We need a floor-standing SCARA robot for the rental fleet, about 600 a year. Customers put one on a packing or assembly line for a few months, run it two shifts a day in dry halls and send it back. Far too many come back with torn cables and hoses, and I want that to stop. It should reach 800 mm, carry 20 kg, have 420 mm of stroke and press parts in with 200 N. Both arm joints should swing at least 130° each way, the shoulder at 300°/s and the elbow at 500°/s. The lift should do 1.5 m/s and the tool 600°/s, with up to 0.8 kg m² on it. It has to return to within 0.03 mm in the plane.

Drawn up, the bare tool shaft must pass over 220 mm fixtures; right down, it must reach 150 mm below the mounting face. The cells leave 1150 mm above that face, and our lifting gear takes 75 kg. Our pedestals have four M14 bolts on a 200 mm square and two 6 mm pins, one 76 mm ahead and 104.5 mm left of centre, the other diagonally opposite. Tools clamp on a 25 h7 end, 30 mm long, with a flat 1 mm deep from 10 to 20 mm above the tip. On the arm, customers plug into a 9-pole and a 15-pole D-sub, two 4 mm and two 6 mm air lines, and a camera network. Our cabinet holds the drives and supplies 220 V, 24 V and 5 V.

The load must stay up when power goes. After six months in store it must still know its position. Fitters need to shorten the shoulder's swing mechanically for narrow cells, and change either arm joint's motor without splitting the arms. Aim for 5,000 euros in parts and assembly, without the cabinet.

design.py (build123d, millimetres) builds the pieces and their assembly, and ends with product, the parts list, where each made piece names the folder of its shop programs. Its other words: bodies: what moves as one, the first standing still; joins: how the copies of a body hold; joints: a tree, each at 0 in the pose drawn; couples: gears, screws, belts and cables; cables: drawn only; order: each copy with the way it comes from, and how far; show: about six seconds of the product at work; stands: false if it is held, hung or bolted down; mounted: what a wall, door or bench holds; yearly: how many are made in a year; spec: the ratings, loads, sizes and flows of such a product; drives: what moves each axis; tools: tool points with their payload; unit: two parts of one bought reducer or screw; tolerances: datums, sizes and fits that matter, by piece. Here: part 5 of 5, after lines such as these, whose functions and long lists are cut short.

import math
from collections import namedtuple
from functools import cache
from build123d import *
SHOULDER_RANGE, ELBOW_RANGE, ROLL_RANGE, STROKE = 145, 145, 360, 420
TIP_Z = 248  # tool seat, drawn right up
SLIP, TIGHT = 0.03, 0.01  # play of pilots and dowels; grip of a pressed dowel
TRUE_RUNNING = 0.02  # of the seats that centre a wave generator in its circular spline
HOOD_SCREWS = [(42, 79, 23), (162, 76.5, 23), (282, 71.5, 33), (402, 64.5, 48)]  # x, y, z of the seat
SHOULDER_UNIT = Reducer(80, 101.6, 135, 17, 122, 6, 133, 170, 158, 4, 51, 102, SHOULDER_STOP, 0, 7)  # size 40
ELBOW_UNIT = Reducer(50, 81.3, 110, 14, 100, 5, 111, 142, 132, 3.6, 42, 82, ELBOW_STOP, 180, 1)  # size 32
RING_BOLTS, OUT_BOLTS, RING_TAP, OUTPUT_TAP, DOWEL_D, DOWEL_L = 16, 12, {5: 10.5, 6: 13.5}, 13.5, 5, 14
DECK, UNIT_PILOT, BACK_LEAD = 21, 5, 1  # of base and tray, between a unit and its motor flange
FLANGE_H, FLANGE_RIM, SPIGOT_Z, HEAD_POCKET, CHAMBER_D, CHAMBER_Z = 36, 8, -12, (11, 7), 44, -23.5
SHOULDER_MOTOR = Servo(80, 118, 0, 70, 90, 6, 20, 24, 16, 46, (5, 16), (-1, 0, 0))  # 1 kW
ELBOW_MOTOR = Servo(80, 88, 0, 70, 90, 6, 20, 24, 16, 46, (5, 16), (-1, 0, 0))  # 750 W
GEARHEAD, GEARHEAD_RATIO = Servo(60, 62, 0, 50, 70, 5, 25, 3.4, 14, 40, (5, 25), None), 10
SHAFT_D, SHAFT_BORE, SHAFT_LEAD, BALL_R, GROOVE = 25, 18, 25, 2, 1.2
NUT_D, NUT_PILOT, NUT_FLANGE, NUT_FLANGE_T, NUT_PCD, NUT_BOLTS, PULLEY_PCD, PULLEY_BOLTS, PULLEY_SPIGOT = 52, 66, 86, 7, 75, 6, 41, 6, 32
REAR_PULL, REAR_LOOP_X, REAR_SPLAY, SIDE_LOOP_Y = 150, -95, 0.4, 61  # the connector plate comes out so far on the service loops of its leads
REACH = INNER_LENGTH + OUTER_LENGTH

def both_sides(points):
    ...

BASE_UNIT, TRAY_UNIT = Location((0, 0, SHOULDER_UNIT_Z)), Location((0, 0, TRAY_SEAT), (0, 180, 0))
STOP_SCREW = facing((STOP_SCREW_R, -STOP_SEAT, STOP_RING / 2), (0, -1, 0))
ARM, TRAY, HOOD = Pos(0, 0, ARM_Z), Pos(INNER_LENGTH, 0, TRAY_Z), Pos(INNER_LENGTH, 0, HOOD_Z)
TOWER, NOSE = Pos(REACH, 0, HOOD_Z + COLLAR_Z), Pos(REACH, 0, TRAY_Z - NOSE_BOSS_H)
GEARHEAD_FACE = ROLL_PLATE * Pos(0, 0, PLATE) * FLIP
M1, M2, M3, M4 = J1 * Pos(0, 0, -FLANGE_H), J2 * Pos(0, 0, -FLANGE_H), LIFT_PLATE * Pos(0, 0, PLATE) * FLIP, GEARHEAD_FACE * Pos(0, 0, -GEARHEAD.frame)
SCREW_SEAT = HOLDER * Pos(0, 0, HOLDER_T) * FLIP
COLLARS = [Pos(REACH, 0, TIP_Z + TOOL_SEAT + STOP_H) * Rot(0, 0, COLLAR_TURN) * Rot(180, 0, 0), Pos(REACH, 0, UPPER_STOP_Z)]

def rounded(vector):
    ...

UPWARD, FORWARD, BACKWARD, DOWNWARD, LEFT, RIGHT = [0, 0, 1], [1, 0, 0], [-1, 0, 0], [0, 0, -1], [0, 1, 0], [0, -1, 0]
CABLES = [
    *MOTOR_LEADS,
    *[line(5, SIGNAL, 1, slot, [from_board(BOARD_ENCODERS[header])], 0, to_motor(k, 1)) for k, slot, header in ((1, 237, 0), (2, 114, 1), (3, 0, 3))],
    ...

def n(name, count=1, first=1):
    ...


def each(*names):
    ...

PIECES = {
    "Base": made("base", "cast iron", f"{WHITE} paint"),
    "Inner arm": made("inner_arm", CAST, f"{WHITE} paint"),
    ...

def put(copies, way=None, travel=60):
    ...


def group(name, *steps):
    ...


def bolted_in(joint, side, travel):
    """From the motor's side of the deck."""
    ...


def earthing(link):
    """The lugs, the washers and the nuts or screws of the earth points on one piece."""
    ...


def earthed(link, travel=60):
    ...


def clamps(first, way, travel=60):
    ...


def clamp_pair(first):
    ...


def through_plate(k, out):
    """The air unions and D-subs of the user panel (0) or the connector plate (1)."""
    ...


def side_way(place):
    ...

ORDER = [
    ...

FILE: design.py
    group("outer arm", put(each("Outer arm")), put(n("Holder dowel", 2), UPWARD), put(n("Post dowel", 2, 3) + n("Network socket"), DOWNWARD), put(n("Oil plug", 1, 4), FORWARD, 20),
          put(each("Spline nut ring", "Spline nut"), DOWNWARD, 80), put(each("Stop sleeve"), DOWNWARD), put(n("Spline ring screw", NUT_BOLTS), DOWNWARD, 80), put(n("Bumper", 1, 2), DOWNWARD),
          put(each("Roll pulley"), UPWARD, 80), put(n("Roll pulley screw", PULLEY_BOLTS), UPWARD),
          put(["@roll drive"], UPWARD, 80), {"put": each("Roll belt"), "in_place": "wound"}, put(n("Plate washer", 4, 5), UPWARD), put(n("Plate screw", 4, 5), UPWARD), put(n("Tension screw", 2, 3), BACKWARD, 25),
          put(["@lift drive"], UPWARD), {"put": each("Lift belt"), "in_place": "wound"}, put(n("Plate washer", 4), UPWARD), put(n("Plate screw", 4), UPWARD),
          put(["@screw nut"], UPWARD), put(n("Holder screw", 5), UPWARD), put(n("Tension screw", 2), BACKWARD, 25),
          put(each("Shaft"), DOWNWARD, 700), put(each("Top collar"), UPWARD), put(each("Circlip"), UPWARD, 20), put(n("Collar screw", 1, 2), side_way(COLLARS[1] * STOP_SCREW)),
          put(each("Nose cover"), DOWNWARD, 160), put(n("Nose screw", 4), DOWNWARD, 80), put(n("Stop collar"), DOWNWARD, 80), put(n("Collar screw"), side_way(COLLARS[0] * STOP_SCREW))),
    group("bracket", put(each("Harness bracket")), put(n("Clinch nut", 2), BACKWARD, 20), *clamps(7, FORWARD)),
    group("cells", put(each("Cell cover")), *[put([f"Cell holder-{k}", f"Cell contacts-{k}"], FORWARD) for k in (1, 2)], put(n("Cell holder screw", 4), FORWARD), put(n("Cell", 2), FORWARD)),
    group("connector plate", put(each("Connector plate")), put(n("Board standoff", 4) + n("Earth stud", 7), BACKWARD), put(n("Cell cover nut", 2), FORWARD), *through_plate(1, BACKWARD),
          put(each("Power socket", "Signal socket") + n("Network socket", 1, 2), BACKWARD), put(n("Socket nut", 2) + n("Network socket nut"), FORWARD),
          *earthed("connector plate"), put(each("Encoder board"), FORWARD), put(n("Board screw", 4), FORWARD)),
    group("panel", put(each("User panel")), put(n("Earth stud", 1, 8), UPWARD), *earthed("panel"), *through_plate(0, UPWARD), put(each("Lamp", "Lamp lens"), UPWARD), put(each("Brake button"), UPWARD), put(n("Panel nut", 2), DOWNWARD)),
    group("hood", put(each("Hood")), *[put(n("Hood lug", 1, k), RIGHT if y > 0 else LEFT, 30) for k, (_, y, _) in enumerate(both_sides(HOOD_SCREWS), 1)], put(n("Panel insert", 6) + n("Tower insert", 5), UPWARD)),
    put(each("Base")), put(n("Post dowel", 2), UPWARD), put(n("Oil plug"), FORWARD),
    put(["@inner arm"], UPWARD, 80), *bolted_in("Shoulder", DOWNWARD, 300), {"put": n("Power plug"), "path": [[-60, 0, 0], [0, 20, 0], [-140, 0, 0]]}, put(n("Encoder plug"), BACKWARD, 200),
    put(["@outer arm"], UPWARD, 80), put(n("Elbow ring washer", RING_BOLTS), UPWARD), *bolted_in("Elbow", UPWARD, 160),
    put(each("Shoulder bridge"), UPWARD), put(n("Shoulder post screw", 3), UPWARD, 170), put(n("Cable guide"), UPWARD), put(n("Guide screw", 3), UPWARD), *clamps(1, UPWARD),
    put(each("Elbow bridge"), DOWNWARD), put(n("Elbow post screw", 3), UPWARD, 110), put(n("Cable guide", 1, 2), DOWNWARD), put(n("Guide screw", 3, 4), DOWNWARD), *clamps(3, DOWNWARD),
    put(n("Power plug", 1, 2) + n("Encoder plug", 1, 2), FORWARD, 20), *[{"put": n(name, 2, 3), "path": [[0, 0, -12], [0, 60 * side, 0]]} for name, side in (("Power plug", -1), ("Encoder plug", 1))],
    put(["@bracket"], UPWARD, 200), put(n("Bracket screw", 2), UPWARD, 110), *earthed("outer arm", 110), *earthed("inner arm", 110), *earthed("base", 110),
    *clamps(5, DOWNWARD, 110), put(each("Hatch cover"), DOWNWARD), put(n("Hatch screw", 6), DOWNWARD),
    put(each("Bottom cover"), DOWNWARD), put(n("Cover screw", 6), DOWNWARD), put(["@connector plate"], BACKWARD, REAR_PULL), put(n("Cover screw", 8, 7), BACKWARD),
    put(["@cells"], BACKWARD), put(n("Cell cover screw", 2), BACKWARD),
    put(["@hood"], UPWARD, 520), *[{"put": n("Rear hood screw", 1, k), "path": [[0, 0, -90], [0, 60 * side, 0]]} for k, side in ((1, 1), (2, -1))],
    put(n("Rear hood screw", 2, 3) + n("Middle hood screw", 2) + n("Front hood screw", 2), DOWNWARD, 90), put(["@panel"], UPWARD), put(n("Panel screw", 6), UPWARD),
    put(each("Tower"), UPWARD, 350), put(n("Tower screw", 5), UPWARD, 30),
    put(each("Shoulder lid"), UPWARD), put(n("Lid screw", 7), UPWARD), put(each("Elbow lid"), DOWNWARD), put(n("Lid screw", 7, 8), DOWNWARD),
]


def members(*names):
    """All copies that go into the named groups."""
    copies = [copy for name in names for entry in ORDER if entry.get("group") == name for step in entry["steps"] for copy in step["put"]]
    return [member for copy in copies for member in (members(copy[1:]) if copy[0] == "@" else [copy])]


def rotor(joint, k):
    return each(f"{joint} motor rotor", f"{joint} wave generator") + [f"{name}-{k}" for name in ("Motor key", "Wave generator washer", "Wave generator screw")]


MOVING = {
    "inner arm": each("Inner arm", "Hatch cover", *[f"{joint} {part}" for joint in ("Shoulder", "Elbow") for part in ("output ring", "flexspline", "output O-ring", "stop")]) + n("Output dowel", 2)
    + n("Shoulder output screw", OUT_BOLTS) + n("Elbow output screw", OUT_BOLTS) + n("Oil plug", 2, 2) + n("Oil plug", 2, 5) + clamp_pair(5) + n("Hatch screw", 6) + sum(earthing("inner arm"), [])
    + n("Stop dog", 2) + n("Dog screw", 2) + n("Stop buffer", 4),
    "shoulder rotor": rotor("Shoulder", 1),
    "elbow rotor": rotor("Elbow", 2),
    "spline nut": each("Spline nut", "Roll pulley") + n("Roll pulley screw", PULLEY_BOLTS),
    "shaft": each("Shaft", "Circlip", "Stop collar", "Top collar") + n("Collar screw", 2),
    "screw nut": each("Screw nut", "Lift pulley") + n("Lift pulley screw", PULLEY_BOLTS),
    "lift rotor": each("Lift motor rotor", "Lift key", "Lift motor pulley") + n("Hub screw"),
    "roll pinion": each("Gearhead carrier", "Gearhead key", "Roll pinion") + n("Hub screw", 1, 2),
    "roll rotor": each("Roll motor rotor", "Gearhead sun") + n("Motor key", 1, 3) + n("Hub screw", 1, 3),
}
OUTER_ARM = (members("outer arm", "Elbow unit", "Elbow drive", "bracket", "hood", "panel") + each("Elbow bridge", "Elbow lid", "Tower") + n("Elbow post screw", 3) + n("Cable guide", 1, 2) + n("Guide screw", 3, 4) + n("Lid screw", 7, 8)
             + n("Elbow ring screw", RING_BOLTS) + n("Elbow ring washer", RING_BOLTS) + n("Elbow flange screw", 4) + clamp_pair(3) + n("Power plug", 3, 2) + n("Encoder plug", 3, 2) + n("Bracket screw", 2)
             + n("Rear hood screw", 4) + n("Middle hood screw", 2) + n("Front hood screw", 2) + n("Panel screw", 6) + n("Tower screw", 5) + sum(earthing("outer arm"), []))


def hinge(name, on_body, moves, place, swing=None):
    return {"name": name, "type": "hinge", "on": on_body, "moves": moves, "at": rounded(place.position), "axis": UPWARD, **({"range": [-swing, swing]} if swing else {})}


def held(copies, host, how="press"):
    return [[copy, host, how] for copy in copies]


def round_points(frame, *places):
    """Points beside an axis, each from a diameter and a height."""
    return [rounded((frame * Pos(0, d / 2, z)).position) for d, z in places]


def deck_limits(unit, frame):
    """A bore for the motor flange that is too large for the boring head is milled to gauge, true to the circular spline's seat and pilot."""
    seat, pilot, bore = round_points(frame, (unit.bore + 4, 0), (unit.pilot, UNIT_PILOT / 2), (unit.bore, -DECK / 2))
    return {"datums": [seat, pilot], "features": [{"at": pilot, "size": "H7"}, {"at": bore, "size": "H7", "position": TRUE_RUNNING}]}


def flange_limits(unit, motor):
    """The motor's pilot runs true to the flange's seat and spigot, which has a land on either side of its O-ring."""
    seat, pilot, *lands = round_points(Pos(), (unit.bore + 4, -DECK), (motor.pilot, 2 - FLANGE_H), *[(unit.bore - SLIP, z) for z in (2 - DECK, SPIGOT_Z - 2)])
    return {"datums": [seat, lands[0]], "features": [*[{"at": land, "size": "js6"} for land in lands], {"at": pilot, "size": "H7", "position": TRUE_RUNNING}]}


product = {
    "name": "SCARA robot, 800 mm reach, 420 mm stroke, 20 kg",
    "yearly": 600,
    "pieces": PIECES,
    "bodies": {"base": each("Base"), "outer arm": [copy for copy in OUTER_ARM if not any(copy in body for body in MOVING.values())], **MOVING},
    "joins": [
        *held(n("Post dowel", 2), "Base-1"), *held(n("Post dowel", 2, 3) + n("Holder dowel", 2), "Outer arm-1"), *held(n("Output dowel"), "Shoulder output ring-1"), *held(n("Output dowel", 1, 2), "Elbow output ring-1"),
        *held(n("Shaft seal"), "Shoulder motor flange-1"), *held(n("Shaft seal", 1, 2), "Elbow motor flange-1"), *held(each("Lamp lens"), "Lamp-1"),
        *held(n("Panel insert", 6) + n("Tower insert", 5), "Hood-1"), *held(n("Clinch nut", 2), "Harness bracket-1"),
        *held(n("Board standoff", 4) + n("Cell cover nut", 2) + n("Earth stud", 7), "Connector plate-1"), *held(n("Earth stud", 1, 8), "User panel-1"),
        *held(n("Hood lug", 8), "Hood-1", "glue"), *held(n("Bumper"), "Stop cap-1", "glue"), *held(n("Bumper", 1, 2), "Stop sleeve-1", "glue"),
        *held(n("Stop buffer", 2), "Stop dog-1", "glue"), *held(n("Stop buffer", 2, 3), "Stop dog-2", "glue"), *held(each("Circlip"), "Shaft-1", "snap"),
        *held(each("Lift motor pulley"), "Lift motor rotor-1", "clamp"), *held(each("Roll pinion"), "Gearhead carrier-1", "clamp"), *held(each("Gearhead sun"), "Roll motor rotor-1", "clamp"),
        *held(each("Stop collar", "Top collar"), "Shaft-1", "clamp"), *[[f"Cell-{k}", f"Cell holder-{k}", "snap"] for k in (1, 2)],
    ],
    # The ranges are the controller's, which also limits the speed toward their ends. Just past them a dog's buffer, and then its nose, meets the track's end, before the arm meets a post.
    # A dog is changed at the joint's zero, through its way in the deck: the shoulder's from behind the connector plate, the elbow's under the hood. A second one shortens the shoulder's swing in steps of 30 degrees.
    # The top collar meets its bumper 2 mm below the lift's range, and the lower one 8 mm above it; the tower's roof is then still 12 mm from the shaft, which is more than the bumper can give.
    "joints": [
        hinge("shoulder", "base", "inner arm", ARM, SHOULDER_RANGE),
        hinge("elbow", "inner arm", "outer arm", TRAY, ELBOW_RANGE),
        hinge("roll", "outer arm", "spline nut", NOSE, ROLL_RANGE),
        {"name": "lift", "type": "slide", "on": "spline nut", "moves": "shaft", "at": rounded(NOSE.position), "axis": UPWARD, "range": [-STROKE, 0]},
        hinge("shoulder rotor", "base", "shoulder rotor", M1),
        hinge("elbow rotor", "outer arm", "elbow rotor", M2),
        hinge("screw nut", "outer arm", "screw nut", SCREW_SEAT),
        hinge("lift rotor", "outer arm", "lift rotor", M3),
        hinge("roll pinion", "outer arm", "roll pinion", GEARHEAD_FACE),
        hinge("roll rotor", "outer arm", "roll rotor", M4),
    ],
    "couples": [
        {"follows": "shoulder rotor", "drive": "shoulder", "ratio": -SHOULDER_UNIT.ratio, "between": each("Shoulder wave generator", "Shoulder flexspline"), "unit": True},
        {"follows": "elbow rotor", "drive": "elbow", "ratio": ELBOW_UNIT.ratio, "between": each("Elbow wave generator", "Elbow flexspline"), "unit": True},
        {"follows": "screw nut", "drive": "lift", "ratio": -360 / SHAFT_LEAD, "between": each("Screw nut", "Shaft"), "unit": True},
        {"follows": "lift rotor", "drive": "screw nut", "between": each("Lift motor pulley", "Lift pulley"), "belt": "Lift belt-1"},
        {"follows": "roll pinion", "drive": "roll", "between": each("Roll pinion", "Roll pulley"), "belt": "Roll belt-1"},
        {"follows": "roll rotor", "drive": "roll pinion", "ratio": GEARHEAD_RATIO, "between": each("Gearhead sun", "Gearhead carrier"), "unit": True},
    ],
    "drives": [
        {"joint": "shoulder", "by": each("Shoulder motor stator", "Shoulder motor rotor"), "rated": 190, "peak": 480, "speed": 347},
        {"joint": "elbow", "by": each("Elbow motor stator", "Elbow motor rotor"), "rated": 76, "peak": 216, "speed": 605},
        {"joint": "lift", "by": each("Lift motor stator", "Lift motor rotor"), "rated": 540, "peak": 1600, "speed": 1800, "brake": True, "with": "roll"},
        # The roll's current is limited to what its two belts bear together, 920 N
        {"joint": "roll", "by": each("Roll motor stator", "Roll motor rotor"), "rated": 25, "peak": 40, "speed": 705, "brake": True},
    ],
    "tools": [{"on": "Shaft-1", "at": [REACH, 0, TIP_Z], "payload_kg": 20}],
    "tolerances": {"Base": deck_limits(SHOULDER_UNIT, BASE_UNIT), "Shoulder motor flange": flange_limits(SHOULDER_UNIT, SHOULDER_MOTOR), "Elbow motor flange": flange_limits(ELBOW_UNIT, ELBOW_MOTOR)},
    # Fuses, drives, brake outputs and the two-channel stop circuit are in the controller's cabinet; the stop cuts all four drives and lets both brakes close, so that both nuts are held.
    # Power socket: 3 x 220 V from each drive: shoulder 5.5 A (16 A peak), elbow and lift 4.4 A (13 A), roll 2.6 A (8 A), each in an orange lead of 4 x 1.5 mm2 to the motor's
    #   20 A plug; those of lift and roll also have two cores of 0.25 mm2 for the brake, 24 V 0.5 A and 0.3 A. These are its 16 poles; each lead's earth core leaves its sleeve behind the socket, for a stud of its own.
    # Earth: yellow wires of 1.5 mm2, one lug to a terminal. The connector plate is the earth bar, with seven studs on bare metal: supply, four motors, base, and inner arm, from where
    #   the wire goes on to outer arm and user panel; bridges and steel covers are earthed by their screws.
    # Signal socket: 5 V 0.6 A and four RS-485 pairs, by the trunk to the encoder board, and from there in a green cable to each encoder's plug;
    #   24 V 15 mA for the lamp, and the input of the button that lets go both brakes, in the black cable.
    # Cells: 3.6 V, 0.2 mA, by the red leads through a diode each and one resistor of 100 ohms on the board to the encoders' backup cores.
    #   They come out with their cover, with all leads left on, and either keeps the position while the other is changed.
    # User lines, from the connector plate to the panel: 9 and 15 cores for 24 V 1 A, two tubes of 4 and two of 6 mm; the camera's network cable ends in the socket under the outer arm, by the pads.
    "cables": CABLES,
    "order": ORDER,
    "show": [
        {"move": {"shoulder": -55, "elbow": 80, "roll": -25}, "seconds": 1.1}, {"move": {"lift": -230}, "seconds": 0.6}, {"move": {"lift": -20}, "seconds": 0.6},
        {"move": {"shoulder": 60, "elbow": -70, "roll": 190}, "seconds": 1.4}, {"move": {"lift": -230}, "seconds": 0.6}, {"move": {"lift": 0}, "seconds": 0.6},
        {"move": {"shoulder": 0, "elbow": 0, "roll": 0}, "seconds": 1.1},
    ],
    "stands": False,
    "mounted": each("Base"),
    "spec": {"grams": 67000, "volts": 220, "loads": [{"on": "Shaft-1", "newtons": 200, "way": DOWNWARD, "at": [REACH, 0, TIP_Z]}]},
}
